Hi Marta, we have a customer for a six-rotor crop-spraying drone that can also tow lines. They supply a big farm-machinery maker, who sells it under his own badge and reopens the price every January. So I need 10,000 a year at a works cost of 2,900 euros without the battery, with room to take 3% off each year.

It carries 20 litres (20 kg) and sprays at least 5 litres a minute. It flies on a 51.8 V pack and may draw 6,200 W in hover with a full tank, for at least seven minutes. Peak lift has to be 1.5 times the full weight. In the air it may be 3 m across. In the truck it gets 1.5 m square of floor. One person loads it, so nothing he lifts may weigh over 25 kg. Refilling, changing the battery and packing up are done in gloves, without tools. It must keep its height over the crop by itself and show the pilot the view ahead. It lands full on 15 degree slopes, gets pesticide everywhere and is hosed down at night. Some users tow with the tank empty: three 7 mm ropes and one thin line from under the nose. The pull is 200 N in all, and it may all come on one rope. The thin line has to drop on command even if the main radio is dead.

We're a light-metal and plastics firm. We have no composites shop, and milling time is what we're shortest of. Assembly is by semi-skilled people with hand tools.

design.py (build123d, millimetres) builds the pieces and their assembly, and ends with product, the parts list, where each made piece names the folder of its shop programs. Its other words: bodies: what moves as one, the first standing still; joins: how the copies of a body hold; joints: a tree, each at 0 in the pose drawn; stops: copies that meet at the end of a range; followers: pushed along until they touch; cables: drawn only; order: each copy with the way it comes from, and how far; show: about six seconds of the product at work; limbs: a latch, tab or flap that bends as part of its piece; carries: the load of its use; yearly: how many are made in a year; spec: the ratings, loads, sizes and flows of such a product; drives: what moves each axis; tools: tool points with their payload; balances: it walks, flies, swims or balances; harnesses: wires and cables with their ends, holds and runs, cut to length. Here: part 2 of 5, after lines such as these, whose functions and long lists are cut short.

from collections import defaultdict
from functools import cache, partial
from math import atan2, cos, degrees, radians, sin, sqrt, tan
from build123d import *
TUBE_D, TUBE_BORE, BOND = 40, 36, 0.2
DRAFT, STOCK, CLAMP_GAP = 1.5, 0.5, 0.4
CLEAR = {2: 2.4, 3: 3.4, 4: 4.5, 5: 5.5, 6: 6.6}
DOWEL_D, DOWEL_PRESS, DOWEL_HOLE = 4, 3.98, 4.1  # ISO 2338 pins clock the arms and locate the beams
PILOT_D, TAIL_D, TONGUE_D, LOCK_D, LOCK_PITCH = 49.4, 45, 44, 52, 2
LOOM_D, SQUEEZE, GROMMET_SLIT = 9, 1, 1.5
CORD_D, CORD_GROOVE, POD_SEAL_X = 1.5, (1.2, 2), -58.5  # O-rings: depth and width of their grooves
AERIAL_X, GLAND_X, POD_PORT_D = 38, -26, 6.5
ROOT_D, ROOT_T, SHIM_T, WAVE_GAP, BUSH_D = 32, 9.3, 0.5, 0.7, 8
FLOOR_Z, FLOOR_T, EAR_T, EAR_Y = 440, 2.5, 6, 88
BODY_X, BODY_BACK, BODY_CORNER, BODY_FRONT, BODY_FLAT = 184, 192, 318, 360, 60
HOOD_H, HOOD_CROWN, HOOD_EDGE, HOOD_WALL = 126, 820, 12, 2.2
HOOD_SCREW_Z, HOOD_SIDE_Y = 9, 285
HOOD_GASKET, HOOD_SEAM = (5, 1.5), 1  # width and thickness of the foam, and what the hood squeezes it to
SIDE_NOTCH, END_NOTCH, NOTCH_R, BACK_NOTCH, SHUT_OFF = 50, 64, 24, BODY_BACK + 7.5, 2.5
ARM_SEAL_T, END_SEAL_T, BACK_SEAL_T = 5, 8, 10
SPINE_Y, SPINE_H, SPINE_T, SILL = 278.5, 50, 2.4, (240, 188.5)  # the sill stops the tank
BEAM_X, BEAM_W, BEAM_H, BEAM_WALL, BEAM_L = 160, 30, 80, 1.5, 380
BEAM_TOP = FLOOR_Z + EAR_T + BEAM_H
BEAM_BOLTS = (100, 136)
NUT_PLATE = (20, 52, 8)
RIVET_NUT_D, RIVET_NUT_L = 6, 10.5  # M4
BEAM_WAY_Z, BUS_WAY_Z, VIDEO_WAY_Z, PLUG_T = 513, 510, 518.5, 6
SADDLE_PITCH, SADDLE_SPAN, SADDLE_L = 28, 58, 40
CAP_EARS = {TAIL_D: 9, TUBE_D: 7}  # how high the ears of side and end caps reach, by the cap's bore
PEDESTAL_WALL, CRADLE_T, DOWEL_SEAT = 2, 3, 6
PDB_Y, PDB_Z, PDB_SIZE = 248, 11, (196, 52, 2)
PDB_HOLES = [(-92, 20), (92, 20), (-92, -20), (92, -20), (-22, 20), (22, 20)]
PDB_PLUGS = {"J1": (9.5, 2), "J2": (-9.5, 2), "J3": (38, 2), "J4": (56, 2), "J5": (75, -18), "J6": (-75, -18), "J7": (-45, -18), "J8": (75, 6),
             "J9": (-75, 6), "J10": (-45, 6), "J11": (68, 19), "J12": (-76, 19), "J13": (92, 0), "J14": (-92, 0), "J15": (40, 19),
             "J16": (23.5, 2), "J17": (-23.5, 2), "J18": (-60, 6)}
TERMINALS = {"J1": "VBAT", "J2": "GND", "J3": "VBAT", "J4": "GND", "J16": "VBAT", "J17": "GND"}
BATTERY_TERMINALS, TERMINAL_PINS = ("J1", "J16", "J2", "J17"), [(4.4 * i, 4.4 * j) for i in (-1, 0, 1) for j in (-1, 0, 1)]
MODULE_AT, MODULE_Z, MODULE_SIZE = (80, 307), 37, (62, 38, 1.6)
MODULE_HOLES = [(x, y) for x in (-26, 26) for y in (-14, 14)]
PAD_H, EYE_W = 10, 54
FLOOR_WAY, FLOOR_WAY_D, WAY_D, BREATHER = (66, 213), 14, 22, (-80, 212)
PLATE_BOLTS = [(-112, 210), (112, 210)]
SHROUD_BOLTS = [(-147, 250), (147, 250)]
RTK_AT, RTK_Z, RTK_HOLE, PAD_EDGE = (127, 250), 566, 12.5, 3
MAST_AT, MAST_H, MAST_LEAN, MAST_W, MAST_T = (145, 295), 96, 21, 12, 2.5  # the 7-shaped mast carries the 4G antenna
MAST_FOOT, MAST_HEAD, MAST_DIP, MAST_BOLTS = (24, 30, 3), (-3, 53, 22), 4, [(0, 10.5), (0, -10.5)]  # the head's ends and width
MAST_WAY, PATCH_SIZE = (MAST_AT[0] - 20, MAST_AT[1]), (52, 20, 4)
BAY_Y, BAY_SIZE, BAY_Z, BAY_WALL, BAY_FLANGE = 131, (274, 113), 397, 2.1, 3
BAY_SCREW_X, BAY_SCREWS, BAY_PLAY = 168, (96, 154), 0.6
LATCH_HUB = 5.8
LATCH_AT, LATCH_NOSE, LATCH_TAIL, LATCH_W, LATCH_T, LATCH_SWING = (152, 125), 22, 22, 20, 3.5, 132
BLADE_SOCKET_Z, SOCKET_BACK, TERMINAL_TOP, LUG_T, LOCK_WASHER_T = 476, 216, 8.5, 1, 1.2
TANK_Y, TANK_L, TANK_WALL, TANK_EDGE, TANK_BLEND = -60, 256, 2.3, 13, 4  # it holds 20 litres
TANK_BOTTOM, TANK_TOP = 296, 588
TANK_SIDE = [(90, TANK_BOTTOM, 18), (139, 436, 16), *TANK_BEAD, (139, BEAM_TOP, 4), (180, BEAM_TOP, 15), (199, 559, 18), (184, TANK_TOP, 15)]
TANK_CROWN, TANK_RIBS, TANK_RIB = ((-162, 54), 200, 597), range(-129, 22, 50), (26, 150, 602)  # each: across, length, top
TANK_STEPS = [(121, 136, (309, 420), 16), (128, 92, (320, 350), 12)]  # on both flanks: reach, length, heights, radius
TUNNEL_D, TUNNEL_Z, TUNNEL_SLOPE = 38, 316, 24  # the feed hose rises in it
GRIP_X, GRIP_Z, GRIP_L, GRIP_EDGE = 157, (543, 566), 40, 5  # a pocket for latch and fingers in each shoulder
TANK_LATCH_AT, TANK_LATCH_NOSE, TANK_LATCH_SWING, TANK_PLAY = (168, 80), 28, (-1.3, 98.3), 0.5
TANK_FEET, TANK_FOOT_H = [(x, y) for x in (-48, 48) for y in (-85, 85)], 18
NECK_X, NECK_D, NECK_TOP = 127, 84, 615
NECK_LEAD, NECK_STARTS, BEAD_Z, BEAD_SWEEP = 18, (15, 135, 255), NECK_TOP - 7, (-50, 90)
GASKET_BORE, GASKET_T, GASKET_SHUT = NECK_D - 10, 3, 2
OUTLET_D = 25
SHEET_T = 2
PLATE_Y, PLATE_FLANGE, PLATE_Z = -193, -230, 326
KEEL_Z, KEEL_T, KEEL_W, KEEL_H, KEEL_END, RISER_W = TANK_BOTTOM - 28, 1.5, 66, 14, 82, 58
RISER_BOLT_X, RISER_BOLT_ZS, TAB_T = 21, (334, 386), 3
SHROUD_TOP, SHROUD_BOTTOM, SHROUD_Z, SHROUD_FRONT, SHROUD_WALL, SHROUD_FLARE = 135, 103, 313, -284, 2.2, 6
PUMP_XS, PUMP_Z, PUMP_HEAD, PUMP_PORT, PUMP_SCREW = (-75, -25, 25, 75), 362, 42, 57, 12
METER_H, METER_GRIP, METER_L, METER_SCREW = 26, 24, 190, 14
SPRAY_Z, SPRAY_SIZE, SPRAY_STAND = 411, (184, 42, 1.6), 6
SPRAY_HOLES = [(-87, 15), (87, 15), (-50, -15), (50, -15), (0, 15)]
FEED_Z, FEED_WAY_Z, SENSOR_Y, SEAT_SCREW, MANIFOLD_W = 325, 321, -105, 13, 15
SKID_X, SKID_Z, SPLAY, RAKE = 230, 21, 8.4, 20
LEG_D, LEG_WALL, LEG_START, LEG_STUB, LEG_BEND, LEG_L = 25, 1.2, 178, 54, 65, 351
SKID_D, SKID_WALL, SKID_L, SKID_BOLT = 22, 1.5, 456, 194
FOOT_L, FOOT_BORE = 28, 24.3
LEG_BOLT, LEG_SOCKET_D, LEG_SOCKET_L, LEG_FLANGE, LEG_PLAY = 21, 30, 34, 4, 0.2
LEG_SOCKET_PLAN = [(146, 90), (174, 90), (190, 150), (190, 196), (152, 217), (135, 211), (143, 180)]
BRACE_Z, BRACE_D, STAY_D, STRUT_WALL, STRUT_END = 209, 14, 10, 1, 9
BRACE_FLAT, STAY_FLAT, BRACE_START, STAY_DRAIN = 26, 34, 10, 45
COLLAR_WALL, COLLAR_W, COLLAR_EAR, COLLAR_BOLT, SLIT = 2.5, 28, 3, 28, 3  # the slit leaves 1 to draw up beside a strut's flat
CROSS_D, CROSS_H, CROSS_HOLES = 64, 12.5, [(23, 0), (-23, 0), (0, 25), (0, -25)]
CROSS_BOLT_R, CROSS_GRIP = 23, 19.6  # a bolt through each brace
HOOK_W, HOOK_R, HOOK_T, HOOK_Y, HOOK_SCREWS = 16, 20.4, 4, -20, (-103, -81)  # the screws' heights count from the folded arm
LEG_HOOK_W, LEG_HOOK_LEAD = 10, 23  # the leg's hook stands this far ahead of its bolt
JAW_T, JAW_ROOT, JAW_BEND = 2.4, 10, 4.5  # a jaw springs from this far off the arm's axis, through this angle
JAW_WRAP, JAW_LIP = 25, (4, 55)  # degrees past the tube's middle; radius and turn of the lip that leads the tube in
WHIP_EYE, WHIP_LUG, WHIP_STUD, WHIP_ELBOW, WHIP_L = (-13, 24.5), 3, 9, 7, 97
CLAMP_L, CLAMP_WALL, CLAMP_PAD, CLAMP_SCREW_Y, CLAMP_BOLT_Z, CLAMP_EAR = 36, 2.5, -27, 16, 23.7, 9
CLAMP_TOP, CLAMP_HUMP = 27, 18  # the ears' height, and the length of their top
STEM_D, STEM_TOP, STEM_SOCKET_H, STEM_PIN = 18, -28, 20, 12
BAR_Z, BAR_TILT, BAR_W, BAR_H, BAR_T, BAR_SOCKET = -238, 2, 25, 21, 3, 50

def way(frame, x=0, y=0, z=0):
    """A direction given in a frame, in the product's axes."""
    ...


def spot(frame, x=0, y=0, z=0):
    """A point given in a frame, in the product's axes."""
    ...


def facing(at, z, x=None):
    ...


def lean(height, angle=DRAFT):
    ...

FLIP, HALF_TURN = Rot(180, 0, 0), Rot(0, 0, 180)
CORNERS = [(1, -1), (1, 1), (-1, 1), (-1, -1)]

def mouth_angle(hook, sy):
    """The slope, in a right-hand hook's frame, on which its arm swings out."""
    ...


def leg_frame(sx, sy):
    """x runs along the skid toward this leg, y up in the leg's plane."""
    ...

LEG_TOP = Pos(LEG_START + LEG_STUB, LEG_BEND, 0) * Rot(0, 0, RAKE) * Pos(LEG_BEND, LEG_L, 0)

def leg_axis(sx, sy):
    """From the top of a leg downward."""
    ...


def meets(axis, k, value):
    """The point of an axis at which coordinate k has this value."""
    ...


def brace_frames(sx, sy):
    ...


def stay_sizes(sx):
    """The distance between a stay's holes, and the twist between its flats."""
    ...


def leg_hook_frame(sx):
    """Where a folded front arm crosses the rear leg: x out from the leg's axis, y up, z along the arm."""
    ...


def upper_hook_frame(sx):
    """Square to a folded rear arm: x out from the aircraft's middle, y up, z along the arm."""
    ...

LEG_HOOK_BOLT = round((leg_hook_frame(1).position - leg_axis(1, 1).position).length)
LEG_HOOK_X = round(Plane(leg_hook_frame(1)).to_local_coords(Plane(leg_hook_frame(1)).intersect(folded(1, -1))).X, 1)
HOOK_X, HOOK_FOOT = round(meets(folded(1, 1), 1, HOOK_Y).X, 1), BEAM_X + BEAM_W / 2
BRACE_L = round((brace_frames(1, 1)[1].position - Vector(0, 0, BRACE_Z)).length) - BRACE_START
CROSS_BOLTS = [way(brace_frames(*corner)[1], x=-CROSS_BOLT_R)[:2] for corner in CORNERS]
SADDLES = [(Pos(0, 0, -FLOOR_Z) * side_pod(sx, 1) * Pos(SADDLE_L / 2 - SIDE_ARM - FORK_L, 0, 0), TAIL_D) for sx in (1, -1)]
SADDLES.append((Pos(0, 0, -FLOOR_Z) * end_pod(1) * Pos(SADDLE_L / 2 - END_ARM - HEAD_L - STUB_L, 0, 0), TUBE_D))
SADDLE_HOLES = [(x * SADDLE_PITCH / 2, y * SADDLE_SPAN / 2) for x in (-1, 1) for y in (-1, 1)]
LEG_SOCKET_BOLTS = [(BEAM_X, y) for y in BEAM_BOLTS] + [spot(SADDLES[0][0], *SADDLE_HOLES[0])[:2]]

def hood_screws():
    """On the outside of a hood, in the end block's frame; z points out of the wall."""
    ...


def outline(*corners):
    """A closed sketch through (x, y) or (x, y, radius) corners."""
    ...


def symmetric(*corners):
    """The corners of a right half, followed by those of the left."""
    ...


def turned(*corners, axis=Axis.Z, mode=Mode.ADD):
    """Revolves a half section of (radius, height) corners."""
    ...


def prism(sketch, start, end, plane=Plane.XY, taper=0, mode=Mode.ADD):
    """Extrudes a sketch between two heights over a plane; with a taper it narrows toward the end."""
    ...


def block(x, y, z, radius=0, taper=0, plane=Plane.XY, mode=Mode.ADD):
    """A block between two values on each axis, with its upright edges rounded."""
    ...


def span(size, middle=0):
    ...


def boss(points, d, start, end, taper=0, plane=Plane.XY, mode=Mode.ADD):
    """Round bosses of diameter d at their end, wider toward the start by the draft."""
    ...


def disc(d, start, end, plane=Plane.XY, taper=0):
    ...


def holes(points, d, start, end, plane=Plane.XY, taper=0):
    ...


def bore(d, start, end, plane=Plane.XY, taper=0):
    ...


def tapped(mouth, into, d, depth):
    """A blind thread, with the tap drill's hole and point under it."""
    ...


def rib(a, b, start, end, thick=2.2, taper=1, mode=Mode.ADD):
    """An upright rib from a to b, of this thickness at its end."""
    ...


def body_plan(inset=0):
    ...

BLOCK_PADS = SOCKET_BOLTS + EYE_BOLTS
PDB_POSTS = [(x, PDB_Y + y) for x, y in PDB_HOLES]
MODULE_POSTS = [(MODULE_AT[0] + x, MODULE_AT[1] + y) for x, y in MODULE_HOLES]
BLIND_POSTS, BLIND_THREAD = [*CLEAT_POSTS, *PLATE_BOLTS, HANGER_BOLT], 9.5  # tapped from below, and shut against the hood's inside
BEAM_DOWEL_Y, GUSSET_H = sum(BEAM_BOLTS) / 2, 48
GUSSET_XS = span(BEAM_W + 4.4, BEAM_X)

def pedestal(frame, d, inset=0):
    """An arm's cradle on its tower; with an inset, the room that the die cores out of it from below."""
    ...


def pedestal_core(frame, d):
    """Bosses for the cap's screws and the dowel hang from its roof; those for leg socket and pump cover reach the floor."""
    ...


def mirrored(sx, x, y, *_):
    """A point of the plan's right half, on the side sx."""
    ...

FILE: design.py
@cache
def block_casting():
    with BuildPart() as casting:
        prism(body_plan(), 0, FLOOR_T, taper=DRAFT)
        add([pedestal(frame, d) for frame, d in SADDLES])
        side, end = SADDLES[0][0], SADDLES[2][0]
        inner, outer = (meets(Axis(spot(side, x), way(side, y=1)), 1, SPINE_Y).X for x in span(SADDLE_L - 5))
        rib((-outer, SPINE_Y), (outer, SPINE_Y), 1, SPINE_H, SPINE_T, 0.8)  # the spine takes one side arm's moment straight across to the other
        for sx in (1, -1):
            on_side = partial(mirrored, sx)
            for x, knot in zip(span(SADDLE_L - 5), (inner, outer)):
                rib(on_side(*spot(side, x, SADDLE_SPAN / 2)), on_side(knot, SPINE_Y), 1, SPINE_H, 3, 0.8)
            rib(on_side(outer, SPINE_Y - 2.5), on_side(outer, SPINE_Y + 10), 1, SPINE_H, 4, 0.8)
            rib(on_side(SADDLE_SPAN / 2 + 1, SPINE_Y), on_side(SADDLE_SPAN / 2 + 1, SPINE_Y + 8), 1, SPINE_H, 6, 0.8)
            rib(on_side(SADDLE_SPAN / 2, spot(end, 19)[1]), on_side(outer, SPINE_Y + 7), 1, MODULE_Z - 2, 3, 0.8)
            block(span(BEAM_W + 10, sx * BEAM_X), (EAR_Y, BACK_NOTCH - 0.5), (0, EAR_T), 3, DRAFT)
            for x, post in zip(GUSSET_XS, SADDLE_HOLES[::2]):
                with BuildPart():
                    rib(on_side(x, EAR_Y + 4), on_side(x, BODY_BACK + 6), 1, GUSSET_H, 2, 0.8)
                    prism(outline((EAR_Y, EAR_T + 2), (BODY_BACK - 25, GUSSET_H + 1), (EAR_Y, GUSSET_H + 1)), *span(10, sx * x), Plane.YZ,
                          mode=Mode.SUBTRACT)
                rib(on_side(x, BODY_BACK + 3), on_side(*spot(side, *post)), 1, GUSSET_H, 2, 0.8)
        boss(BLIND_POSTS, 8.5, 1, 16, 2)
        boss(MODULE_POSTS, 7, 1, MODULE_Z, 1)
        x, y = MODULE_POSTS[2]
        rib((x, y), (x + 2.2, y + 6.8), 1, MODULE_Z - 3, 3.5, 0.8)
        rib((-138, BACK_NOTCH + 2), (138, BACK_NOTCH + 2), 1, PAD_H - 0.5)
        block(span(SILL[0]), (SILL[1], BODY_BACK + 4), (0, FLOOR_T), 3, DRAFT)
        boss(BLOCK_PADS, 9, 1, PAD_H, 2)
        boss(PDB_POSTS, 7, 1, PDB_Z, 2)
        for frame in hood_screws():
            foot = Plane(spot(frame, -HOOD_SCREW_Z), (*way(frame, z=1)[:2], 0), (0, 0, 1))
            block((-HOOD_WALL - 7, -HOOD_WALL + lean(1)), span(11), (-1, HOOD_SCREW_Z + 6), 1.5, DRAFT, foot)
        add([pedestal_core(frame, d) for frame, d in SADDLES], mode=Mode.SUBTRACT)
        for at, d in ((FLOOR_WAY, FLOOR_WAY_D), (BREATHER, 4)):
            holes([at], d, FLOOR_T + 1, 0, taper=3)
    return casting.part


def make_end_block():
    with BuildPart() as part:
        add(block_casting())
        for frame, d in SADDLES:
            for at in SADDLE_HOLES:
                tapped(spot(frame, *at, -CLAMP_GAP), way(frame, z=-1), 5, 10)
            bore(DOWEL_PRESS, 0, -d / 2 - 2 * DOWEL_SEAT, Plane(frame))
        holes([(x, BEAM_DOWEL_Y) for x in span(2 * BEAM_X)], DOWEL_HOLE, 0, EAR_T)
        for sx in (1, -1):
            *through, (x, y) = LEG_SOCKET_BOLTS
            holes([(sx * x, y) for x, y in through], CLEAR[5], 0, EAR_T)
            tapped((sx * x, y, 0), (0, 0, 1), 5, 14)
        holes(BLOCK_PADS, 4, 0, PAD_H)
        for at in BLIND_POSTS + SHROUD_BOLTS:
            tapped((*at, 0), (0, 0, 1), 4, BLIND_THREAD)
        for posts, top in ((PDB_POSTS, PDB_Z), (MODULE_POSTS, MODULE_Z)):
            for at in posts:
                tapped((*at, top), (0, 0, -1), 3, 7)
        for frame in hood_screws():
            bore(4, -HOOD_WALL - 8, 0, Plane(frame))
    return part.part


def cap_casting(d):
    """Clamps an arm's root. Its four M5 screws are tightened crosswise, to 3 N m on a side arm and 2 N m on an end arm."""
    with BuildPart() as cap:
        disc(d + 6, -SADDLE_L, SADDLE_L, Plane.YZ)
        block(span(2 * SADDLE_L), span(2 * SADDLE_SPAN), (CLAMP_GAP, CAP_EARS[d]))
        block(span(SADDLE_L), span(SADDLE_SPAN + 12), (CLAMP_GAP, d), 6, DRAFT, mode=Mode.INTERSECT)
        bore(d, -SADDLE_L, SADDLE_L, Plane.YZ)
        holes(SADDLE_HOLES, CLEAR[5], 0, CAP_EARS[d] + 0.1, taper=2.5)
    return cap.part


def make_side_cap():
    return cap_casting(TAIL_D)


def make_end_cap():
    return cap_casting(TUBE_D)


def hood_body(inset=0):
    """The hood as one solid, in the end block's frame; with an inset, the room inside."""
    top = FLOOR_T + HOOD_H
    with BuildPart() as body:
        prism(body_plan(inset), FLOOR_T, top + 2, taper=DRAFT)
        boss([(0, top - HOOD_CROWN)], 2 * (HOOD_CROWN - inset), -2 * BODY_FRONT, 0, plane=Plane.XZ, mode=Mode.INTERSECT)
        fillet(body.faces().sort_by(Axis.Z)[-1].edges(), HOOD_EDGE - inset)
    return body.part


RTK_PADS = [RTK_AT, (-RTK_AT[0], RTK_AT[1])]


def hood_solid(inset, pads):
    with BuildPart() as body:
        add(hood_body(inset))
        if pads:
            foot, top, (x, y) = HOOD_H - 30, RTK_Z - FLOOR_Z - inset, MAST_AT
            grow = lean(top - foot, 8) - inset
            with BuildPart() as raised:
                boss(pads, 48 - 2 * inset, foot, top, 8)
                block((MAST_WAY[0] - 9 - grow, x + 14 + grow), span(MAST_FOOT[1] + 2 + 2 * grow, y), (foot, top), 7 + grow, 8)
                fillet(raised.edges().group_by(Axis.Z)[-1], PAD_EDGE - inset)
            fillet(body.edges(Select.NEW), 1 + inset)
    return body.part


def arch(width, top, radius, middle=0, grow=0, foot=0):
    """The corners of a notch that is open downward; its seal is larger all round, and starts at its foot."""
    half, flare = width / 2 + grow, lean(top + grow - foot, SHUT_OFF)
    return [(middle - half - flare, foot), (middle - half, top + grow, radius), (middle + half, top + grow, radius), (middle + half + flare, foot)]


# The hood's wall where the arms pass it: x runs along it, y up it, z out of it
SIDE_WALL = facing((BODY_X, 0, FLOOR_T), (1, 0, 0), (0, 1, 0)) * Rot(-DRAFT, 0, 0) * Pos(0, -FLOOR_T, 0)
END_WALL = facing((0, BODY_FRONT, FLOOR_T), (0, 1, 0), (-1, 0, 0)) * Rot(-DRAFT, 0, 0) * Pos(0, -FLOOR_T, 0)


def crossing(wall, depth, frame):
    """Where an arm's axis passes, this deep behind a wall."""
    at = Plane(wall).offset(-depth).intersect(Axis(spot(frame), way(frame, x=1)))
    return tuple(round(v, 1) for v in Plane(wall).to_local_coords(at))[:2]


SIDE_PASS, END_PASS = crossing(SIDE_WALL, ARM_SEAL_T / 2, SADDLES[0][0]), crossing(END_WALL, END_SEAL_T / 2, SADDLES[2][0])
SIDE_ARCH = SIDE_NOTCH, SIDE_PASS[1] + SIDE_NOTCH / 2, NOTCH_R, SIDE_PASS[0]
END_ARCH = END_NOTCH, END_PASS[1] + NOTCH_R, NOTCH_R, 0
HOOD_FOOT, EYE_TOP, SOCKET_W = FLOOR_T + HOOD_SEAM, 50, 58


def back_edge(tail, grow=0):
    """The right half of the lower edge of a hood's back wall, from the outside in: over the beam, the floor and the battery socket."""
    beam, x, sill = EAR_T + BEAM_H + 1 + grow, GUSSET_XS[0] - 7 - grow, PAD_H - 1 + grow
    socket = arch(SOCKET_W + 12, BLADE_SOCKET_Z - FLOOR_Z + 6, 4, 0, grow, sill)[:1:-1]
    return [(BODY_X + 1 - grow, beam), (x + 2, beam, 3), (x - 2, sill), *socket * tail]


def hood_notches(tail, reach=2):
    """The ways for arms, beams and battery socket; with a reach they go on outward."""
    with BuildPart() as notches:
        for sx in (1, -1):
            prism(outline(*arch(*SIDE_ARCH)), sx * (BODY_X - 10), sx * (BODY_X + reach), Plane.YZ)
        prism(outline(*arch(*END_ARCH)), 10 - BODY_FRONT, -BODY_FRONT - reach, Plane.XZ)
        edge = back_edge(tail)
        prism(outline(*symmetric((edge[0][0] + lean(edge[0][1], SHUT_OFF), 0), *edge)), -BACK_NOTCH, reach - BODY_BACK, Plane.XZ)
    return notches.part


@cache
def hood_moulding(tail):
    pads = RTK_PADS if tail else []
    with BuildPart() as hood:
        add(hood_solid(0, pads))
        add(hood_solid(HOOD_WALL, pads), mode=Mode.SUBTRACT)
        add(hood_notches(tail), mode=Mode.SUBTRACT)
        split(bisect_by=Plane.XY.offset(HOOD_FOOT))
        if pads:
            for points, d in ((pads, RTK_HOLE), ([MAST_WAY], POD_PORT_D), ([(MAST_AT[0] + x, MAST_AT[1] + y) for x, y in MAST_BOLTS], CLEAR[3])):
                holes(points, d, RTK_Z - FLOOR_Z - HOOD_WALL, RTK_Z - FLOOR_Z)
    return hood.part


def hood(tail):
    with BuildPart() as part:
        add(hood_moulding(tail))
        for frame in hood_screws():
            bore(CLEAR[4], -HOOD_WALL - 1, 1, Plane(frame))
    return part.part


def make_nose_cover():
    return hood(False)


def make_tail_cover():
    return hood(True)


def hood_gasket_section():
    """It runs from one side of the back seal round to the other, outside the bosses of the hood's screws."""
    with BuildSketch() as section:
        add(body_plan())
        add(body_plan(HOOD_GASKET[0]), mode=Mode.SUBTRACT)
        Rectangle(3 * BODY_X, 2 * BACK_NOTCH, mode=Mode.SUBTRACT)
        Rectangle(2 * GUSSET_XS[1] + 1, 2 * HOOD_SIDE_Y, mode=Mode.SUBTRACT)
        for frame in hood_screws():
            add(outline(*[spot(frame, -HOOD_SCREW_Z, y, -z)[:2] for y, z in ((-6, HOOD_WALL), (6, HOOD_WALL), (7, 8), (-7, 8))]), mode=Mode.SUBTRACT)
    return section.sketch


def make_hood_gasket():
    with BuildPart() as gasket:
        prism(hood_gasket_section(), 0, HOOD_GASKET[1])
    return gasket.part


ARM_SEAL, ARM_SEAL_HOLE = arch(*SIDE_ARCH[:3], 0, SQUEEZE, HOOD_FOOT), TAIL_D - 2 * SQUEEZE
END_SEAL_HOLE = TUBE_D - 2 * SQUEEZE
END_SEAL = [*arch(*END_ARCH, SQUEEZE, HOOD_FOOT), *symmetric(((EYE_W - SQUEEZE) / 2, HOOD_FOOT), ((EYE_W - SQUEEZE) / 2, EYE_TOP - SQUEEZE / 2))]


def make_arm_seal():
    """Rides on the fork's tail, and fills the hood's notch round it"""
    with BuildPart() as seal:
        prism(outline(*ARM_SEAL), 0, ARM_SEAL_T)
        holes([(0, SIDE_PASS[1])], ARM_SEAL_HOLE, 0, ARM_SEAL_T)
    return seal.part


def make_end_seal():
    """Fills the hood's notch round the stub tube and the camera or lamp"""
    with BuildPart() as seal:
        prism(outline(*END_SEAL), 0, END_SEAL_T)
        holes([END_PASS], END_SEAL_HOLE, 0, END_SEAL_T)
    return seal.part


LINK_D, SEAL_WAY_D = 14.5, 18
SEAL_WAYS = [(x, BEAM_WAY_Z - FLOOR_Z) for x in span(2 * BEAM_X)]
SOCKET_WINDOW = symmetric(((SOCKET_W - SQUEEZE) / 2, PAD_H + SQUEEZE / 2), ((SOCKET_W - SQUEEZE) / 2, BLADE_SOCKET_Z - FLOOR_Z - SQUEEZE / 2))


def back_seal_corners(tail):
    """It stands on the floor and the beams' ears, astride their gussets."""
    edge, floor, ear = back_edge(tail, 2 * SQUEEZE), FLOOR_T - SQUEEZE / 2, EAR_T - SQUEEZE / 2
    (inner, outer), (start, end) = GUSSET_XS, span(BEAM_W + 9, BEAM_X)
    slots = [corner for x in (inner, outer) for corner in ((x - 1.4, ear), (x - 0.8, GUSSET_H), (x + 0.8, GUSSET_H), (x + 1.4, ear))]
    return symmetric((start, floor), *slots, (end, floor), (edge[0][0], floor), *edge)


def back_seal(tail):
    """Closes a hood's back wall against the floor, the beams' ends and the battery socket"""
    with BuildPart() as seal:
        prism(outline(*back_seal_corners(tail)), 0, BACK_SEAL_T)
        holes(SEAL_WAYS, SEAL_WAY_D, 0, BACK_SEAL_T)
        if tail:
            prism(outline(*SOCKET_WINDOW), 0, BACK_SEAL_T, mode=Mode.SUBTRACT)
    return seal.part


def make_nose_seal():
    return back_seal(False)


def make_tail_seal():
    return back_seal(True)


def box_tube(width, height, wall, length, plane):
    block(span(width), span(height), span(length), plane=plane)
    block(span(width - 2 * wall), span(height - 2 * wall), span(length), plane=plane, mode=Mode.SUBTRACT)


def beam_nuts(sx):
    """The rivet nuts of a side beam, for the bay, the latches and the hook; z points out of the wall."""
    on_top = [(BAY_SCREW_X, y) for y in BAY_SCREWS] + [LATCH_AT, TANK_LATCH_AT]
    return ([Pos(sx * (x - BEAM_X), y, BEAM_H / 2) for x, y in on_top]
            + [Pos(0, 0, BEAM_H / 2 - BEAM_TOP) * facing(spot(upper_hook_frame(sx), BEAM_W / 2, y), (sx, 0, 0)) for y in HOOK_SCREWS])


def side_beam(sx):  # aluminium
    with BuildPart() as beam:
        box_tube(BEAM_W, BEAM_H, BEAM_WALL, BEAM_L, Plane.XZ)
        holes([(0, sy * y) for y in BEAM_BOLTS for sy in (1, -1)], CLEAR[5], -BEAM_H / 2, 0)
        holes([(0, y) for y in span(2 * BEAM_DOWEL_Y)], DOWEL_HOLE, -BEAM_H / 2, 0)
        for frame in beam_nuts(sx):
            bore(RIVET_NUT_D, -BEAM_WALL, 0, Plane(frame))
    return beam.part


def make_side_beam_right():
    return side_beam(1)


def make_side_beam_left():
    return side_beam(-1)


NUT_PLATE_HOLES = [(0, y) for y in span(BEAM_BOLTS[1] - BEAM_BOLTS[0])]


def make_nut_plate():
    """Bonded into the beam, and pinned through its wall by the dowel that also locates the end block"""
    with BuildPart() as plate:
        block(span(NUT_PLATE[0]), span(NUT_PLATE[1]), (0, NUT_PLATE[2]))
        holes(NUT_PLATE_HOLES, 5, 0, NUT_PLATE[2])
        bore(DOWEL_PRESS, 0, NUT_PLATE[2])
    return plate.part


BEAM_PLUG = (BEAM_W - 2 * BEAM_WALL + SQUEEZE, BEAM_H - 2 * BEAM_WALL + SQUEEZE)
BEAM_WAYS = [((0, up * (z - BEAM_TOP + BEAM_H / 2)), d)  # for the power link or, turned over, the bus link and the video lead
             for up, z, d in ((1, BEAM_WAY_Z, LINK_D), (-1, BUS_WAY_Z, 5.5), (-1, VIDEO_WAY_Z, 3))]


def make_beam_plug():
    with BuildPart() as plug:
        block(span(BEAM_PLUG[0]), span(BEAM_PLUG[1]), (0, PLUG_T), 1)
        for at, d in BEAM_WAYS:
            holes([at], d, 0, PLUG_T)
    return plug.part


def bay_body(inset=0, top=BEAM_TOP + BAY_FLANGE):
    grow = lean(top - BAY_Z, 1) - inset
    with BuildPart() as body:
        block(span(BAY_SIZE[0] + 2 * grow), span(BAY_SIZE[1] + 2 * grow), (top, BAY_Z + inset), 10 + grow, 1)
        fillet(body.faces().sort_by(Axis.Z)[0].edges(), 4 - inset)
    return body.part


def bay_notch():
    """The battery socket's way in."""
    with BuildPart() as notch:
        prism(outline(*symmetric((32, FLOOR_Z + 6, 4), (37, BEAM_TOP + 5))), -BAY_SIZE[1], -30, Plane.XZ)
    return notch.part


RISER_BOLTS = [[(x, z) for x in span(2 * RISER_BOLT_X)] for z in RISER_BOLT_ZS]


def bay_moulding():
    with BuildPart() as bay:
        add(tub := bay_body())
        block(span(2 * BEAM_X + BEAM_W - 2), (TANK_Y + TANK_L / 2 + TANK_PLAY - BAY_Y, 45), (BEAM_TOP + BAY_FLANGE, BEAM_TOP), 4, 2)  # stops the tank
        under = bay.edges().filter_by_position(Axis.Z, BEAM_TOP - 0.1, BEAM_TOP + 0.1)
        fillet([edge for edge in under if tub.distance_to(edge @ 0.5) < 0.1], 1.2)
        add(bay_body(BAY_WALL), mode=Mode.SUBTRACT)
        add(bay_notch(), mode=Mode.SUBTRACT)
        holes([(sx * BAY_SCREW_X, y - BAY_Y) for y in BAY_SCREWS for sx in (1, -1)], CLEAR[4], BEAM_TOP, BEAM_TOP + BAY_FLANGE)
        holes([(sx * x, y - BAY_Y) for x, y in (LATCH_AT, TANK_LATCH_AT) for sx in (1, -1)], BUSH_D + 0.4, BEAM_TOP, BEAM_TOP + BAY_FLANGE)
        block(span(RISER_W), (KEEL_END - BAY_Y, KEEL_END + TAB_T - BAY_Y), (BAY_Z, RISER_BOLT_ZS[1] - 8), 0.8, 0.5)  # tab for the keel
        fillet(bay.faces().filter_by(Axis.Z).sort_by_distance((0, 0, BAY_Z - 1))[0].inner_wires()[0].edges(), 1.2)
        for x in (-84, 0, 84):  # cooling air and drains
            block(span(64, x), span(70), (BAY_Z + BAY_WALL + 1, BAY_Z - 1), 8, 3, mode=Mode.SUBTRACT)
    return bay.part


def make_battery_bay():
    with BuildPart() as bay:
        add(bay_moulding())
        holes(RISER_BOLTS[1], CLEAR[4], 0, BAY_Y, Plane.XZ)
    return bay.part


def turn_button(nose, stand=0):
    with BuildPart() as latch:
        block((-nose, LATCH_TAIL), span(LATCH_W), (0, LATCH_T), 8, 2)
        disc(LATCH_W - 3, 1, LATCH_HUB, taper=2)
        rib((9.5 - nose, 0), (LATCH_TAIL - 3, 0), 1, LATCH_HUB - 0.3, 2.6)
        rib((10, 0), (LATCH_TAIL - 1, 0), 1, 18, 3)  # thumb wing
        if stand:
            disc(BUSH_D + 6, 0, -stand, taper=1)
        bore(BUSH_D + 0.3, -stand, LATCH_HUB, taper=0.6)
    return latch.part


TANK_LATCH_STAND = GRIP_Z[0] + TANK_PLAY - BEAM_TOP - BAY_FLANGE


def make_battery_latch():
    """Its nose swings up a ramp into a slot in the battery's end."""
    return turn_button(LATCH_NOSE)


def make_tank_latch():
    """Its nose swings into the tank's pocket."""
    return turn_button(TANK_LATCH_NOSE, TANK_LATCH_STAND)


def board(size, screws):
    with BuildPart() as part:
        block(span(size[0]), span(size[1]), (0, size[2]))
        holes(screws, 3.2, 0, size[2])
    return part.part


def make_distribution_board():
    with BuildPart() as part:
        add(board(PDB_SIZE, PDB_HOLES))
        holes([(PDB_PLUGS[ref][0] + x, PDB_PLUGS[ref][1] + y) for ref in TERMINALS for x, y in TERMINAL_PINS], 1.85, 0, PDB_SIZE[2])
    return part.part


def make_flight_board():
    return board(MODULE_SIZE, MODULE_HOLES)


def make_spray_board():
    return board(SPRAY_SIZE, SPRAY_HOLES)


def jaw(back, roof=0):
    """A clip for a folded arm, open toward +x; its fixed back starts at this angle. The tube springs the lower jaw aside, which then holds it."""
    with BuildSketch() as sketch:
        with BuildLine():
            cradle = CenterArc((0, 0), HOOK_R + JAW_T / 2, back, 270 + JAW_WRAP - back)
            if roof:
                Line(cradle @ 0, cradle @ 0 - (cradle % 0) * roof)
            JernArc(cradle @ 1, cradle % 1, JAW_LIP[0], -JAW_LIP[1])
            offset(amount=JAW_T / 2)
        make_face()
    return sketch.sketch


def round_notches(sketch, *places, radius=1.2):
    """Rounds the corners of a sketch that lie nearest to these places."""
    for at in places:
        fillet(sketch.vertices().sort_by_distance((*at, 0))[0], radius)


def upper_hook_moulding():
    """A strut of T section carries the clip; a lug on its back takes the whip."""
    foot, knee, face, back = HOOK_SCREWS[0] - 7, HOOK_SCREWS[1] + 13, HOOK_FOOT + HOOK_T, HOOK_X - HOOK_R - JAW_T
    with BuildSketch() as side:
        add(outline((HOOK_FOOT, foot), (face, foot), (face, knee - 1, 4), (back + 0.5, -25, 12), (back + 0.5, -2), (back + 2, 7),
                    (back - 3, -2, 4), (back - 3, -24, 8), (HOOK_FOOT, knee, 8)))
        with Locations((HOOK_X, 0)):
            add(jaw(90, 6), mouth_angle(upper_hook_frame(1), 1))
        round_notches(side, (back + 0.5, -5), radius=0.8)
    web = outline((face - 2, knee - 8), (face + 9, knee - 8, 5), (back + 3, -34, 5), (back - 1.5, -25), (face - 2, knee))
    with BuildSketch() as lug:
        with Locations((HOOK_X, 0)):
            SlotCenterPoint((WHIP_EYE[0] / 2, WHIP_EYE[1] / 2), WHIP_EYE, 9)
            Circle(HOOK_R + JAW_T / 2, mode=Mode.SUBTRACT)
    with BuildPart() as hook:
        for half in (1, -1):
            prism(side.sketch, 0, half * HOOK_W / 2, taper=0.6)
            for flat in (web, lug.sketch):
                prism(flat, 0, half * WHIP_LUG / 2, taper=2)
    return hook.part


def make_upper_hook():
    with BuildPart() as hook:
        add(upper_hook_moulding())
        holes([(y, 0) for y in HOOK_SCREWS], CLEAR[4], HOOK_FOOT - 1, HOOK_FOOT + HOOK_T + 1, Plane.YZ)
        holes([(HOOK_X + WHIP_EYE[0], WHIP_EYE[1])], CLEAR[4], *span(WHIP_LUG))
    return hook.part


LEG_HOOK_SEAT = LEG_D / 2 + 3


def leg_hook_moulding(sx):
    """Its jaw stands ahead of the leg. The mould parts in the jaw's middle."""
    draft_at_hole, back = lean(LEG_HOOK_LEAD, 0.6), LEG_HOOK_X - HOOK_R - JAW_T
    foot = LEG_D / 2 - draft_at_hole, LEG_HOOK_SEAT + draft_at_hole - 0.05
    with BuildSketch() as side:
        add(outline(*[(x, y, *radius) for y, x, *radius in symmetric((8, foot[0], 1), (8, foot[1], 1), (1.3, foot[1], 1.2), (1.3, back + 1.5))]))
        with Locations((LEG_HOOK_X, 0)):
            add(jaw(165), mouth_angle(leg_hook_frame(1), -1))
        round_notches(side, (back, 1.3), (back, -1.3))
    with BuildPart() as hook:
        for half in (1, -1):
            prism(side.sketch, 0, half * LEG_HOOK_W / 2, taper=0.6)
        block(foot, span(16), (0, -sx * (LEG_HOOK_LEAD + 7)), 1, 0.6)
    return hook.part


def leg_hook(sx):
    with BuildPart() as hook:
        add(leg_hook_moulding(sx))
        holes([(0, -sx * LEG_HOOK_LEAD)], CLEAR[4], 0, LEG_HOOK_SEAT + 1, Plane.YZ)
    return hook.part


def make_leg_hook_right():
    return leg_hook(1)


def make_leg_hook_left():
    return leg_hook(-1)


def angle_strip(web, foot, t=SHEET_T):
    """The edge view of a strip bent square, at a radius of its thickness: its web rises along y, its foot runs along x."""
    return outline((0, 0, 2 * t), (foot, 0), (foot, t), (t, t, t), (t, web), (0, web))


def trough(sides, floor, tops, t):
    """The edge view of a sheet with both sides bent up."""
    (a, b), (top_a, top_b) = sides, tops
    return outline((a, top_a), (a, floor, 2 * t), (b, floor, 2 * t), (b, top_b), (b - t, top_b), (b - t, floor + t, t), (a + t, floor + t, t),
                   (a + t, top_a))


MAST_TOP = Pos(sum(MAST_HEAD[:2]) / 2, 0, MAST_H) * Rot(0, MAST_DIP, 0)


def mast_moulding():
    """A leaning strut of I section between its foot and the antenna's platform."""
    def along(z, off, *radius):
        return lean(z, MAST_LEAN) + off, z, *radius

    neck, top = MAST_H - 22, MAST_H - MAST_T
    web = outline(along(1, -7), along(1, 7), along(neck, 5.5, 30), along(top - 0.5, 15), along(top + 2.5, -30), along(top - 6, -5.5, 5))
    flanges = [outline(along(1, -8), along(1, MAST_T - 8), along(top + 0.5, MAST_T - 6.5), along(top + 0.5, -6.5)),
               outline(along(1, 8 - MAST_T), along(1, 8), along(neck, 6.5, 30), along(top - 0.8, 16), along(top - 0.8, 15.5 - MAST_T),
                       along(neck, 6.5 - MAST_T, 32))]
    with BuildPart() as mast:
        for side in (1, -1):
            prism(web, 0, side * MAST_T / 2, Plane.XZ, 1)
            for flange in flanges:
                prism(flange, 0, side * MAST_W / 2, Plane.XZ, 1)
            block(span(MAST_FOOT[0]), (0, MAST_FOOT[2]), (0, side * MAST_FOOT[1] / 2), 0.8, 0.5, Plane.XZ)
            block(span(MAST_HEAD[1] - MAST_HEAD[0]), (-MAST_T, 0), (0, side * MAST_HEAD[2] / 2), 0.8, 0.5, Plane(MAST_TOP * Plane.XZ.location))
    return mast.part


def make_top_bracket():
    with BuildPart() as mast:
        add(mast_moulding())
        holes(MAST_BOLTS, CLEAR[3], 0, MAST_FOOT[2])
    return mast.part


# ---------------------------------------------------------------- Tank and pumps
def neck_bead():
    """One start of the filler's thread. It runs on below the lugs until the cap has met the rim."""
    r = NECK_D / 2
    with BuildPart() as bead:
        with BuildLine():
            Helix(NECK_LEAD, NECK_LEAD * (BEAD_SWEEP[1] - BEAD_SWEEP[0]) / 360, r)
        with BuildSketch(Plane.XZ):
            add(outline((r - 1, -1.3), (r + 2, -0.55), (r + 2, 0.55), (r - 1, 1.3)))
        sweep(is_frenet=True)
    return bead.part


def pillow(x, y, z, radius, inset):
    """A block that is rounded on all edges; with an inset, smaller all round."""
    with BuildPart() as part:
        block(*[(low + inset, high - inset) for low, high in (x, y, z)])
        fillet(part.edges(), radius - inset)
    return part.part

def tank_body(inset=0, neck_top=NECK_TOP):
    with BuildSketch() as section:
        add(outline(*symmetric(*TANK_SIDE)))
        if inset:
            offset(amount=-inset)
    with BuildPart() as body:
        prism(section.sketch, *span(TANK_L - 2 * inset), Plane.XZ)
        fillet(body.faces().filter_by(Axis.Y).edges(), TANK_EDGE - inset)
        across, length, top = TANK_CROWN
        swells = [(across, span(length), (BEAM_TOP + 30, top), 20)]
        swells += [(span(TANK_RIB[0], x), span(TANK_RIB[1]), (BEAM_TOP + 30, TANK_RIB[2]), 11) for x in TANK_RIBS]
        swells += [(span(2 * reach), span(length), heights, radius) for reach, length, heights, radius in TANK_STEPS]
        for swell in swells:
            add(pillow(*swell, inset))
            fillet(body.edges(Select.NEW), TANK_BLEND + inset)
        for x in span(2 * GRIP_X + 100):
            add(pillow(span(100, x), span(2 * GRIP_L, TANK_L / 2), GRIP_Z, 1, -inset), mode=Mode.SUBTRACT)
            fillet(body.edges(Select.NEW), GRIP_EDGE - inset)
        bore(TUNNEL_D + 2 * inset, -TANK_L, TANK_L, Plane(Pos(0, -TANK_L / 2, TUNNEL_Z) * Rot(90 - TUNNEL_SLOPE, 0, 0) * Rot(0, 0, -90)))
        fillet(body.edges(Select.NEW), 5 - inset)
        r, top = NECK_D / 2 - inset, TANK_TOP - inset
        turned((0, top - 2), (NECK_D / 2 + 3.5, top - 2), (NECK_D / 2 + 3.5, top), (r, top, 3 + inset), (r, neck_top), (0, neck_top),
               axis=Axis((NECK_X, 0, 0), (0, 0, 1)))
        if not inset:
            foot = Pos(NECK_X, 0, BEAD_Z + NECK_LEAD * BEAD_SWEEP[0] / 360)
            add([foot * Rot(0, 0, start + BEAD_SWEEP[0]) * neck_bead() for start in NECK_STARTS])
    return body.part


def make_tank():
    with BuildPart() as tank:
        add(tank_body())
        add(tank_body(TANK_WALL), mode=Mode.SUBTRACT)
        bore(OUTLET_D, TANK_BOTTOM, TANK_BOTTOM + 2 * TANK_WALL)
    return tank.part


def tank_foot_core():
    with BuildPart() as core:
        turned((0, 0), (10.2, 0), (7.2, 2 - TANK_FOOT_H, 1), (0, 2 - TANK_FOOT_H))
    return core.part


def make_tank_foot():
    """Spin-welded under the tank, so that it stands clear of its outlet"""
    with BuildPart() as foot:
        turned((0, -TANK_FOOT_H), (9, -TANK_FOOT_H, 3), (12, -3, 1), (14.95, -3), (15, 0), (0, 0))
        add(tank_foot_core(), mode=Mode.SUBTRACT)
    return foot.part


LID_D, LID_ROUND, LID_RIBS = 126, 20, 12
LID_WALL, LID_H, LID_BORE, LID_Z = 2.2, 22, NECK_D + 4.6, NECK_TOP + GASKET_SHUT
LUG_R, LUG_TOP, LUG_PLANES = NECK_D / 2 + 0.3, BEAD_Z - LID_Z, [Plane(Rot(0, 0, start + 25)) for start in NECK_STARTS]


def lug_windows():
    """Over the gasket's outer edge: the mould reaches the lugs through them."""
    with BuildPart() as windows:
        for plane in LUG_PLANES:
            block((LUG_R - 1, LID_BORE / 2 + 1.2), span(10.2), (LID_WALL + 1, LUG_TOP), 0, 3.2, plane)
    return windows.part


def lid_dome(inset=0):
    """The cap as one solid: flat on top, with a wide round shoulder."""
    r, top = LID_D / 2 - inset, LID_WALL - inset
    with BuildPart() as dome:
        turned((0, -LID_H), (r, -LID_H), (r - lean(LID_H + top, 6), top, LID_ROUND - inset), (0, top))
    return dome.part


def make_tank_cap():
    r = LID_BORE / 2
    with BuildPart() as grip:
        rib((r + 4, 0), (LID_D, 0), -LID_H, LID_WALL, 2.4)
        turned((0, -LID_H), (LID_D / 2 + 2, -LID_H), (LID_D / 2 + 0.5, -3, 11), (0, -3), mode=Mode.INTERSECT)
    with BuildPart() as room:
        add(lid_dome(LID_WALL))
        turned((r + 0.4, -LID_H), (r + LID_WALL, -LID_H), (r + LID_WALL + 0.4, 1), (r, 1), mode=Mode.SUBTRACT)
        fillet([edge for edge in room.edges(Select.NEW) if edge.center().Z > -1], 0.5)
    with BuildPart() as cap:
        add(lid_dome())
        with PolarLocations(0, LID_RIBS, 180 / LID_RIBS):
            add(grip.part)
        add(room.part, mode=Mode.SUBTRACT)
        holes([(x, 0) for x in (-4, 0, 4)], 2, 0, LID_WALL)  # the vent valve's stem, and its air
        for plane in LUG_PLANES:
            block((LUG_R, r + 1), span(8), (LUG_TOP, LUG_TOP - 2.4), 0, 2, plane)
        add(lug_windows(), mode=Mode.SUBTRACT)
    return cap.part


def make_cap_gasket():
    with BuildPart() as gasket:
        disc(LID_BORE + SQUEEZE, 0, GASKET_T)
        bore(GASKET_BORE, 0, GASKET_T)
    return gasket.part


PLATE_SIDE = [(14, FEED_WAY_Z + 14), (14, PLATE_Z), (SHROUD_BOTTOM, PLATE_Z), (SHROUD_TOP - 6, FLOOR_Z - 10), (SHROUD_TOP - 6, FLOOR_Z)]
PLATE_HOLES = [(x + dx, PUMP_Z) for x in PUMP_XS for dx in (PUMP_SCREW, -PUMP_SCREW)]
PLATE_STUDS, STANDOFF_D = [(x, SPRAY_Z + z) for x, z in SPRAY_HOLES], 4.2
KEEL_HOLES = [(SEAT_SCREW, TANK_Y), (-SEAT_SCREW, TANK_Y), (SEAT_SCREW + 5, SENSOR_Y + 10), (SEAT_SCREW + 5, SENSOR_Y - 10)]


def make_pump_plate():
    t = SHEET_T
    with BuildPart() as plate:
        prism(Pos(PLATE_Y, FLOOR_Z) * HALF_TURN * angle_strip(FLOOR_Z - PLATE_Z, PLATE_Y - PLATE_FLANGE), *span(2 * SHROUD_TOP), Plane.YZ)
        prism(outline(*symmetric(*PLATE_SIDE)), 0, -PLATE_FLANGE, Plane.XZ, mode=Mode.INTERSECT)
        for points, d in ((PLATE_HOLES, CLEAR[3]), (PLATE_STUDS, STANDOFF_D), (RISER_BOLTS[0], CLEAR[4])):
            holes(points, d, -PLATE_Y, t - PLATE_Y, Plane.XZ)
        holes([(-x, -y) for x, y in PLATE_BOLTS], CLEAR[4], FLOOR_Z - t, FLOOR_Z)
        holes([(-FLOOR_WAY[0], -FLOOR_WAY[1])], WAY_D, FLOOR_Z - t, FLOOR_Z)
    return plate.part


KEEL_ENDS, RISER_TOPS = (PLATE_Y - SHEET_T - KEEL_T, KEEL_END), [z + 8 for z in RISER_BOLT_ZS]
KEEL_SIDES = KEEL_ENDS[0] + 7, KEEL_ENDS[1] - 7


def make_keel():
    """Hangs from the pump plate and the battery bay, and holds the seat against the tank's valve"""
    with BuildPart() as keel:
        prism(trough(KEEL_ENDS, KEEL_Z, RISER_TOPS, KEEL_T), *span(RISER_W), Plane.YZ)
        prism(trough(span(KEEL_W), KEEL_Z, [KEEL_Z + KEEL_H] * 2, KEEL_T), -KEEL_SIDES[1], -KEEL_SIDES[0], Plane.XZ)
        holes(KEEL_HOLES, CLEAR[4], KEEL_Z, KEEL_Z + KEEL_T)
        for points, y in zip(RISER_BOLTS, KEEL_ENDS):
            holes(points, CLEAR[4], 0, -y, Plane.XZ)
        holes([(0, FEED_WAY_Z)], WAY_D, 0, -KEEL_ENDS[0], Plane.XZ)
    return keel.part


MANIFOLD_TOP, MANIFOLD_WALL, INLET = PUMP_Z - PUMP_HEAD / 2 - FEED_Z, 2, (10, 1, 5)  # the inlet's reach, height and bore
SPIGOT_D, SPIGOT_L, SPIGOT_TIP, BARB_D, BARB_L = 7.6, 14, 7, 8.6, 6  # for the 10 x 7 feed hose
MANIFOLD_SEAM, RING_LEAD = MANIFOLD_WALL - MANIFOLD_W / 2, (1, 18)  # length and angle of an O-ring's lead-in, ISO 3601-2
MANIFOLD_PORTS, MANIFOLD_SCREWS = [(x, 0) for x in PUMP_XS], [(x + METER_SCREW, 0) for x in PUMP_XS]


def manifold_body(inset, start, end):
    with BuildPart() as body:
        block((PUMP_XS[0] - 10 + inset, MANIFOLD_SCREWS[-1][0] + 8 - inset), span(MANIFOLD_W + 3 - 2 * inset), (start, end), 5 - inset, DRAFT)
    return body.part


def manifold_gallery():
    with BuildPart() as gallery:
        add(manifold_body(MANIFOLD_WALL, MANIFOLD_SEAM, -MANIFOLD_SEAM))
        fillet(gallery.faces().sort_by(Axis.Z)[-1].edges(), 1)
    return gallery.part


def make_manifold():
    """Screwed under the pumps' heads, which shut an O-ring into the mouth of each port"""
    (reach, z, d), crest = INLET, SPIGOT_L - BARB_L
    with BuildPart() as manifold:
        add(manifold_body(0, MANIFOLD_SEAM, MANIFOLD_W / 2))
        boss(MANIFOLD_PORTS, 14, 0, MANIFOLD_TOP, DRAFT)
        with BuildPart():
            prism(outline(*symmetric((6.5, MANIFOLD_SEAM), (6, z + 6, 5.5))), -reach - 1, 0, Plane.XZ)
            prism(outline((0, MANIFOLD_SEAM), *[(reach - lean(h - z), h) for h in (MANIFOLD_SEAM, z, MANIFOLD_W)], (0, MANIFOLD_W)), *span(20),
                  Plane.YZ, mode=Mode.INTERSECT)
        turned((0, -1), (SPIGOT_D / 2, -1), (SPIGOT_D / 2, crest - 0.2), (BARB_D / 2, crest), (SPIGOT_TIP / 2, SPIGOT_L), (0, SPIGOT_L),
               axis=Axis((0, reach, z), (0, 1, 0)))
        add(manifold_gallery(), mode=Mode.SUBTRACT)
        for end in (MANIFOLD_SEAM, MANIFOLD_TOP):
            boss(MANIFOLD_SCREWS, 6.5, 1 - MANIFOLD_SEAM, end, 1)
        holes(MANIFOLD_PORTS, 8.1, MANIFOLD_TOP, -MANIFOLD_SEAM, taper=0.6)
        holes(MANIFOLD_PORTS, 8 + 2 * CORD_GROOVE[0], MANIFOLD_TOP, MANIFOLD_TOP - RING_LEAD[0] - CORD_GROOVE[1], taper=1)
        holes(MANIFOLD_PORTS, 8 + 2 * CORD_GROOVE[0], MANIFOLD_TOP, MANIFOLD_TOP - RING_LEAD[0], taper=RING_LEAD[1])
        holes(MANIFOLD_SCREWS, CLEAR[3] - 0.2, MANIFOLD_TOP, MANIFOLD_SEAM, taper=0.6)
        holes([(0, z)], d, -reach - SPIGOT_L, 0, Plane.XZ, 0.6)
    return manifold.part


def make_manifold_lid():
    """Welded to the manifold's rim and screw posts; a lip locates it"""
    with BuildPart() as lid:
        add(manifold_body(MANIFOLD_WALL + 0.1, MANIFOLD_SEAM, MANIFOLD_SEAM + 1))
        block((PUMP_XS[0] - 6.5, MANIFOLD_SCREWS[-1][0] + 4.5), span(MANIFOLD_W - 4), (MANIFOLD_SEAM + 1, MANIFOLD_SEAM), 1.5, 5, mode=Mode.SUBTRACT)
        add(manifold_body(0, MANIFOLD_SEAM, -MANIFOLD_W / 2))
        holes(MANIFOLD_SCREWS, CLEAR[3] - 0.2, -MANIFOLD_W / 2, MANIFOLD_SEAM, taper=2)
    return lid.part


SHROUD_EAR = 3


def shroud_body(inset=0, back=PLATE_Y):
    with BuildPart() as body:
        for half, z, front in ((SHROUD_BOTTOM - 0.8 * inset, SHROUD_Z + inset, SHROUD_FRONT + 5), (SHROUD_TOP - inset, FLOOR_Z, SHROUD_FRONT)):
            with BuildSketch(Plane.XY.offset(z)):
                add(outline(*symmetric((half, back - lean(FLOOR_Z - z, 3.5)), (half + SHROUD_FLARE, front + inset))))
        loft()
        rear = body.faces().sort_by(Axis.Y)[-1].edges()
        fillet([e for e in body.edges() if e not in rear and e.center().Z < FLOOR_Z - 1], 6 - inset)
    return body.part


def hose_way():
    with BuildPart() as notch:
        prism(outline((-237, FLOOR_Z + 1), (-234, PUMP_Z + 26, 8), (-207, PUMP_Z + 26, 8), (-204, FLOOR_Z + 1)), *span(400), Plane.YZ)
    return notch.part


def make_pump_cover():
    with BuildPart() as cover:
        add(shroud_body())
        block(span(2 * SHROUD_BOLTS[1][0] + 16), span(26, -SHROUD_BOLTS[1][1]), (FLOOR_Z, FLOOR_Z - SHROUD_EAR), 6, 2)
        add(shroud_body(SHROUD_WALL, PLATE_Y + 12), mode=Mode.SUBTRACT)
        holes([(x, -y) for x, y in SHROUD_BOLTS], CLEAR[4], FLOOR_Z - SHROUD_EAR, FLOOR_Z)
        add(hose_way(), mode=Mode.SUBTRACT)
    return cover.part


# ---------------------------------------------------------------- Landing gear
def make_leg():
    with BuildPart() as leg:
        with BuildLine():
            stub = Line((LEG_START, 0), (LEG_START + LEG_STUB, 0))
            bend = JernArc(stub @ 1, (1, 0), LEG_BEND, 90 + RAKE)
            Line(bend @ 1, LEG_TOP.position)
        with BuildSketch(Plane.YZ.offset(LEG_START)):
            Circle(LEG_D / 2)
            Circle(LEG_D / 2 - LEG_WALL, mode=Mode.SUBTRACT)
        sweep()
        holes([(SKID_BOLT, 0)] + [spot(LEG_TOP, y=-down)[:2] for down in (LEG_BOLT, LEG_HOOK_BOLT)], CLEAR[4], -LEG_D, LEG_D)
    return leg.part


def tube(d, inside, start, end, plane=Plane.XY):
    with BuildPart() as part:
        disc(d, start, end, plane)
        bore(inside, start, end, plane)
    return part.part


def make_skid():
    with BuildPart() as skid:
        add(tube(SKID_D, SKID_D - 2 * SKID_WALL, *span(SKID_L), Plane.YZ))
        holes([(SKID_BOLT, 0), (-SKID_BOLT, 0)], CLEAR[4], -SKID_D, SKID_D)
    return skid.part


def make_foot():
    r = FOOT_BORE / 2
    with BuildPart() as foot:
        turned((r, 0), (SKID_Z, 0, 3), (SKID_Z, 10, 2), (SKID_Z - 4, 12), (SKID_Z - 4, FOOT_L - 12), (SKID_Z, FOOT_L - 10, 2), (SKID_Z, FOOT_L, 3),
               (r, FOOT_L))
    return foot.part


def leg_socket_moulding(sx):
    """For the rear leg on this side, in the product's frame; the same piece serves the opposite corner."""
    leg, top = leg_axis(sx, 1), Plane(leg_frame(sx, 1) * LEG_TOP)
    along = Plane(leg.position, top.z_dir, leg.direction)
    plan = outline(*[(sx * x, y, 8) for x, y in LEG_SOCKET_PLAN])
    with BuildPart() as socket:
        disc(LEG_SOCKET_D, -20, LEG_SOCKET_L, along, 1)
        block(span(3.6), span(2 * LEG_SOCKET_L + 20), (-30, LEG_SOCKET_L - 4), 0, 0.8, along)
        turned((0, -30), (58, -30), (LEG_SOCKET_D / 2 + 1, LEG_SOCKET_L - 6), (LEG_SOCKET_D / 2 + 1, LEG_SOCKET_L), (0, LEG_SOCKET_L), axis=leg,
               mode=Mode.INTERSECT)
        with BuildSketch(Plane.XY.offset(FLOOR_Z)):
            add(plan)
        with BuildSketch(Plane(Vector(0, 0, FLOOR_Z) + leg.direction * (LEG_FLANGE / -leg.direction.Z))):
            add(plan)
            offset(amount=-0.15)
        loft()
        split(bisect_by=Plane.XY.offset(FLOOR_Z), keep=Keep.BOTTOM)
        bore(LEG_D - 1, LEG_SOCKET_L, -20, along, 1.2)
    return socket.part


def leg_socket(sx):
    leg = leg_axis(sx, 1)
    with BuildPart() as socket:
        add(leg_socket_moulding(sx))
        bore(LEG_D + LEG_PLAY, -20, LEG_SOCKET_L, Plane(leg.position, z_dir=leg.direction))
        holes([(0, -LEG_BOLT)], CLEAR[4], -LEG_D, LEG_D, Plane(leg_frame(sx, 1) * LEG_TOP))
        holes([(sx * x, y) for x, y in LEG_SOCKET_BOLTS], CLEAR[5], FLOOR_Z - LEG_FLANGE, FLOOR_Z)
    return socket.part


def make_leg_socket_right():
    return leg_socket(1)


def make_leg_socket_left():
    return leg_socket(-1)


def collar_section():
    with BuildSketch() as section:
        Circle(LEG_D / 2 + COLLAR_WALL)
        Rectangle(COLLAR_BOLT + 8, SLIT + 2 * COLLAR_EAR, align=(Align.MIN, Align.CENTER))
        fillet(section.vertices().filter_by(lambda v: v.X > 0), 1.5)
        Circle(LEG_D / 2, mode=Mode.SUBTRACT)
    return section.sketch


def make_leg_collar():
    with BuildPart() as collar:
        prism(collar_section(), *span(COLLAR_W))
        block((0, 2 * COLLAR_BOLT), span(SLIT), span(COLLAR_W), mode=Mode.SUBTRACT)
        holes([(COLLAR_BOLT, 0)], CLEAR[5], -LEG_D, LEG_D, Plane.XZ)
    return collar.part


def pressed_end(d, flat):
    """A tube's end pressed shut, with its hole at the origin and the tube along +x."""
    width, neck = radians(90) * (d - STRUT_WALL) + STRUT_WALL, flat - STRUT_END
    with BuildPart() as end:
        block((-STRUT_END, neck), span(width), span(2 * STRUT_WALL))
        for inset, mode in ((0, Mode.ADD), (STRUT_WALL - 0.01, Mode.SUBTRACT)):
            with BuildSketch(Plane.YZ.offset(neck)):
                SlotOverall(width - 2 * inset, 2 * (STRUT_WALL - inset))
            with BuildSketch(Plane.YZ.offset(neck + 1.2 * d)):
                SlotOverall(d - 2 * inset + 0.02, d - 2 * inset)
            loft(mode=mode)
        bore(CLEAR[5], -d, d)
    return end.part


def brace_bolt(sy):
    """The upright hole at a right-hand brace's inner end, in the brace's frame."""
    return brace_frames(1, sy)[1].inverse() * Pos(*CROSS_BOLTS[CORNERS.index((1, sy))], BRACE_Z)


def brace(sy):
    with BuildPart() as part:
        add(pressed_end(BRACE_D, BRACE_FLAT))
        add(tube(BRACE_D, BRACE_D - 2 * STRUT_WALL, BRACE_FLAT - STRUT_END + 1.2 * BRACE_D, BRACE_L, Plane.YZ))
        bore(DOWEL_HOLE, -BRACE_D, BRACE_D, Plane(brace_bolt(sy)))
    return part.part


def make_brace():
    return brace(1)


def make_counter_brace():
    return brace(-1)


def stay(sx):
    length, twist = stay_sizes(sx)
    end, round_from = pressed_end(STAY_D, STAY_FLAT), STAY_FLAT - STRUT_END + 1.2 * STAY_D
    with BuildPart() as part:
        add(end)
        add(tube(STAY_D, STAY_D - 2 * STRUT_WALL, round_from, length - round_from, Plane.YZ))
        add(Pos(length, 0, 0) * Rot(twist, 0, 180) * end)
        holes([(STAY_DRAIN, 0)], 2, 0, STAY_D)  # drain
    return part.part


def make_stay_left():
    return stay(-1)


def make_stay_right():
    return stay(1)


def brace_planes():
    return [Plane((0, 0, 0), (0, 0, 1), way(brace_frames(sx, 1)[1], x=-1)[:2] + (0,)) for sx in (1, -1)]


def make_cross_clamp():
    """Two halves stand apart by their draw, and are bolted together through the braces."""
    with BuildPart() as clamp:
        disc(CROSS_D + 2, 0, 3 + CLAMP_GAP)
        for plane in brace_planes():
            disc(BRACE_D + 5, *span(2 * CROSS_D), plane)
        boss(CROSS_HOLES, 9, 1, CROSS_H, 2)
        boss(CROSS_BOLTS, 10, 1, CROSS_GRIP / 2, 2)
        boss([(0, 0)], CROSS_D - 1, CLAMP_GAP, CROSS_H + 1, 2, mode=Mode.INTERSECT)
        for plane in brace_planes():
            bore(BRACE_D, *span(2 * CROSS_D), plane)
        holes(CROSS_BOLTS, DOWEL_HOLE, 0, CROSS_GRIP / 2, taper=0.6)
        holes(CROSS_HOLES, CLEAR[4], 0, CROSS_H, taper=0.6)
    return clamp.part


# ---------------------------------------------------------------- Spray gear on the arms
CLAMP_HOLES = [(0, CLAMP_SCREW_Y), (0, -CLAMP_SCREW_Y)]
CLAMP_RAMP = (CLAMP_HUMP / 2, CLAMP_TOP), (CLAMP_L / 2, TUBE_D / 2 + CLAMP_WALL)


def clamp_band():
    with BuildSketch() as band:
        Circle(TUBE_D / 2 + CLAMP_WALL)
        add(outline(*symmetric((CLAMP_EAR, 0), (CLAMP_EAR, CLAMP_TOP, 0.8))))
    return band.sketch


def pinch(length, screws):
    """Slits a band between its ears, and drills and taps them."""
    block(span(length), span(SLIT), (0, TUBE_D), mode=Mode.SUBTRACT)
    holes([(x, CLAMP_BOLT_Z) for x in screws], CLEAR[3], 0, CLAMP_EAR, Plane.XZ)
    holes([(x, CLAMP_BOLT_Z) for x in screws], 3, -CLAMP_EAR, 0, Plane.XZ)


def clamp_section():
    with BuildSketch() as section:
        add(clamp_band())
        add(outline(*symmetric((CLAMP_SCREW_Y + 4.5, CLAMP_PAD, 1), (CLAMP_SCREW_Y + 4.5, 0))))
        Circle(TUBE_D / 2, mode=Mode.SUBTRACT)
        add(outline(*symmetric((11, CLAMP_PAD - 1), (11, CLAMP_PAD + 4, 2))), mode=Mode.SUBTRACT)
    return section.sketch


def make_arm_clamp():
    with BuildPart() as clamp:
        prism(clamp_section(), *span(CLAMP_L), Plane.YZ)
        prism(outline(*symmetric(*CLAMP_RAMP, (CLAMP_L / 2, CLAMP_PAD))), -TUBE_D, TUBE_D, Plane.XZ, mode=Mode.INTERSECT)
        pinch(CLAMP_L, [0])
        for at in CLAMP_HOLES:
            tapped((*at, CLAMP_PAD), (0, 0, 1), 4, 8)
    return clamp.part


STEM_SOCKET_D, STEM_FLANGE = 23, 3.5


def stem_socket_moulding():
    with BuildPart() as socket:
        block(span(CLAMP_L), span(2 * CLAMP_SCREW_Y + 11), (0, -STEM_FLANGE), 5, 2)
        disc(STEM_SOCKET_D, -1, -STEM_SOCKET_H, taper=1)
        block(span(CLAMP_L - 1), span(3), (-1, 2 - STEM_SOCKET_H), 0, 1)
        bore(STEM_D - 1, -STEM_SOCKET_H, 0, taper=1)
        holes(CLAMP_HOLES, CLEAR[4], -STEM_FLANGE, 0, taper=1)
    return socket.part


def make_stem_socket():
    with BuildPart() as socket:
        add(stem_socket_moulding())
        bore(STEM_D + BOND, -STEM_SOCKET_H, 0)
        holes([(0, -STEM_PIN)], CLEAR[3], *span(2 * STEM_D), Plane.XZ)
    return socket.part


STEM_HOLES = [(0, CLAMP_PAD - STEM_PIN), (0, BAR_Z + BAR_SOCKET - 8)]
